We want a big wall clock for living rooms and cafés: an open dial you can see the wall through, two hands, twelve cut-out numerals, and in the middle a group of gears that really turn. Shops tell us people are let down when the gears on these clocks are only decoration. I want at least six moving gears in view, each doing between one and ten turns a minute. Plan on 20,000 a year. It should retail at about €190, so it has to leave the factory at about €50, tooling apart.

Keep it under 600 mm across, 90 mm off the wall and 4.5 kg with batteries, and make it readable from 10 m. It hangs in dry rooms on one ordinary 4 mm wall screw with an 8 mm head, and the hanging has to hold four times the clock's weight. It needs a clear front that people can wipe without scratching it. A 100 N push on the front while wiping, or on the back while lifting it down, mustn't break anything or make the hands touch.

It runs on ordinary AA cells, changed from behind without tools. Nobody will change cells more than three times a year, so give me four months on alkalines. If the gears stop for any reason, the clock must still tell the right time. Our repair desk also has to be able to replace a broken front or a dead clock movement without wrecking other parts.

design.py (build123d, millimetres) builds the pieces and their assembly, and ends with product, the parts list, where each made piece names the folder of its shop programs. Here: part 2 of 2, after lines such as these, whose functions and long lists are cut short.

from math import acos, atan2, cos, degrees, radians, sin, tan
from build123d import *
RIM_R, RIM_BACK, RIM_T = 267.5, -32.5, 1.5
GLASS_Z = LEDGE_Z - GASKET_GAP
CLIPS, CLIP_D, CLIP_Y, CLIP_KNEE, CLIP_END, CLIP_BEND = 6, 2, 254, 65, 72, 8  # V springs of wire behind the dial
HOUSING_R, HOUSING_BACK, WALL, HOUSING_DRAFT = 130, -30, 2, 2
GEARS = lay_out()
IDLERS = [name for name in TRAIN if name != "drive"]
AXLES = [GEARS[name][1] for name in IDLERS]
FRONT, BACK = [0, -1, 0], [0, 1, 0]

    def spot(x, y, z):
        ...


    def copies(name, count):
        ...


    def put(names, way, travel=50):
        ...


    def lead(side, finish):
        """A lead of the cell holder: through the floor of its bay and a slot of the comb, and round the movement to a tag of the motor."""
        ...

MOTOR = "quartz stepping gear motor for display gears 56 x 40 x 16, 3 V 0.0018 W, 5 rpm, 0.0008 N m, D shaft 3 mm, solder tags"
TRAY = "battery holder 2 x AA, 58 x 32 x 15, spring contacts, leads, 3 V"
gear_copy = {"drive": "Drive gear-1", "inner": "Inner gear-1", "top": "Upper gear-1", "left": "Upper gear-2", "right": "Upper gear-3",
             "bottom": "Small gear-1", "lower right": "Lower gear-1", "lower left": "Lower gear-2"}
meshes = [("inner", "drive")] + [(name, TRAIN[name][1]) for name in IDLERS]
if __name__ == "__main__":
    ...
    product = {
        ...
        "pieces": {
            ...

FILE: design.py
            "Motor shaft": {"bought": MOTOR, "material": "steel", "finish": "steel", "grams": 1},
            "Push-on ring": {"bought": "push-on retaining ring for a 3 mm shaft, 8 x 0.25", "material": "spring steel", "finish": "blackened steel", "grams": 0.1, "flexible": True},
            "Cell holder": {"bought": TRAY, "material": "black plastic", "finish": "black plastic", "grams": 7},
            "Holder contacts": {"bought": TRAY, "material": "spring steel, nickel plated", "finish": "nickel", "grams": 1, "flexible": True},
            "Cell": {"bought": "CELL AA"},
            "Hanger screw": {"bought": "ISO10642 M2.5x6"},
            "Housing screw": {"bought": "TAPPING 2.9x9.5"},
            "Motor screw": {"bought": "TAPPING 2.9x9.5"},
            "Holder screw": {"bought": "WOOD 3x10"},
        },
        "bodies": {"frame": ["Dial-1"], **{name: [gear_copy[name]] for name in IDLERS},
                   "drive": ["Drive gear-1", "Motor shaft-1", "Push-on ring-1"], "inner": ["Inner gear-1", "Large gear-1"],
                   "hour": ["Hour shaft-1", "Hour collet-1", "Hour hand-1"], "minute": ["Minute shaft-1", "Minute hand-1", "Cap nut-1"]},
        "joins": [*[[name, "Dial-1", "press"] for name in copies("Axle", len(AXLES))],
                  ["Push-on ring-1", "Motor shaft-1", "clamp"], ["Hour collet-1", "Hour shaft-1", "clamp"],  # each is pushed on and grips by its own spring
                  ["Hour collet-1", "Hour hand-1", "stake"],
                  ["Inner gear-1", "Large gear-1", "glue"],  # solvent cement on bare faces
                  ["Glass ring-1", "Rim-1", "snap"], *[[name, "Rim-1", "glue"] for name in copies("Wall pad", 2)],
                  *[[name, other, "snap"] for name in copies("Clip", CLIPS) for other in ("Dial-1", "Rim-1")],
                  # a cell is not gripped round its side, but sprung between its two contacts
                  ["Cell-1", "Holder contacts-1", "clamp"], ["Cell-2", "Holder contacts-1", "clamp"], ["Cell-3", "Movement contacts-1", "clamp"]],
        "joints": [*[{"name": name, "type": "hinge", "on": "frame", "moves": name, "at": spot(*place, 0), "axis": BACK} for name, (_, place, _) in GEARS.items()],
                   *[{"name": name, "type": "hinge", "on": "frame", "moves": name, "at": spot(0, 0, 0), "axis": BACK,
                      "holds_by": [f"{name.title()} shaft-1", "Movement-1"]} for name in ("minute", "hour")]],
        "couples": [{"follows": a, "drive": b, "ratio": -GEARS[b][0] / GEARS[a][0], "between": [gear_copy[a], gear_copy[b]]} for a, b in meshes],
        "cables": [lead(1, "red plastic"), lead(-1, "black plastic")],  # no switch: the gears start when the two primary cells go in
        "order": [
            {"put": ["Dial-1"]},
            put(["Gear motor-1", "Motor shaft-1"], BACK), put(copies("Motor screw", 2), BACK), put(["Drive gear-1"], FRONT), put(["Push-on ring-1"], FRONT),
            *[step for k, name in enumerate(IDLERS) for step in (put([gear_copy[name]], FRONT), put([f"Axle-{k + 1}"], FRONT))],
            put(["Movement-1", "Movement contacts-1", "Hour shaft-1", "Minute shaft-1"], BACK, 70), put(["Sleeve-1"], FRONT),  # the sleeve is oiled
            {"group": "centre gears", "steps": [{"put": ["Large gear-1"]}, put(["Inner gear-1"], BACK)]}, put(["@centre gears"], FRONT),
            put(["Bush washer-1"], FRONT), put(["Bush nut-1"], FRONT),
            {"group": "back", "steps": [{"put": ["Rear housing-1"]}, put(["Cell holder-1", "Holder contacts-1"], BACK), put(copies("Holder screw", 2), BACK)]},
            put(["@back"], BACK), put(copies("Housing screw", 4), BACK),  # first the holder's leads are pressed into the comb and soldered to the motor
            {"group": "hour hand", "steps": [{"put": ["Hour hand-1"]}, put(["Hour collet-1"], FRONT)]}, put(["@hour hand"], FRONT),
            put(["Minute hand-1"], FRONT), put(["Cap nut-1"], FRONT),
            {"group": "pane", "steps": [{"put": ["Glass-1"]}, {"put": ["Gasket-1"], "in_place": "wound"}]},
            {"group": "cover", "steps": [{"put": ["Rim-1"]}, put(["@pane"], BACK, 90), put(["Glass ring-1"], BACK, 90)]}, put(["@cover"], FRONT, 90),
            *[{"put": [name], "path": [[-25 * c for c in (sin(radians(a)), 0, cos(radians(a)))], [0, 50, 0]]}
              for name, a in zip(copies("Clip", CLIPS), range(30, 360, 360 // CLIPS))],
            put(["Hanger-1"], BACK), put(copies("Hanger screw", 2), BACK), put(copies("Wall pad", 2), BACK),
            put(copies("Cell", 3), BACK),
        ],
        "show": [{"move": {"drive": 432, "minute": 720, "hour": 720 / 12}, "seconds": 6, "steady": True}],
        "stands": False,
        "mounted": ["Hanger-1"],  # its keyhole hangs on one wall screw
        "spec": {"size": [535, 80.5, 535], "grams": 3900, "volts": 3, "watts": 0.0018, "run_hours": 4000,
                 "work": [{"drive": "drive", "by": "motor", "out": "inner", "travel": 150, "newtons": 0.8, "rated": 0.8}],
                 "loads": [{"on": "Rim-1", "newtons": 155, "way": [0, 0, -1], "at": spot(0, RIM_R, RIM_BACK / 2)},  # four times the weight
                           {"on": "Glass-1", "newtons": 100, "way": BACK, "at": spot(0, 0, GLASS_Z)},  # a hand that wipes the glass
                           {"on": "Rear housing-1", "newtons": 100, "way": FRONT, "at": spot(60, -55, HOUSING_BACK)}]},  # a hand that pushes on the back
    }
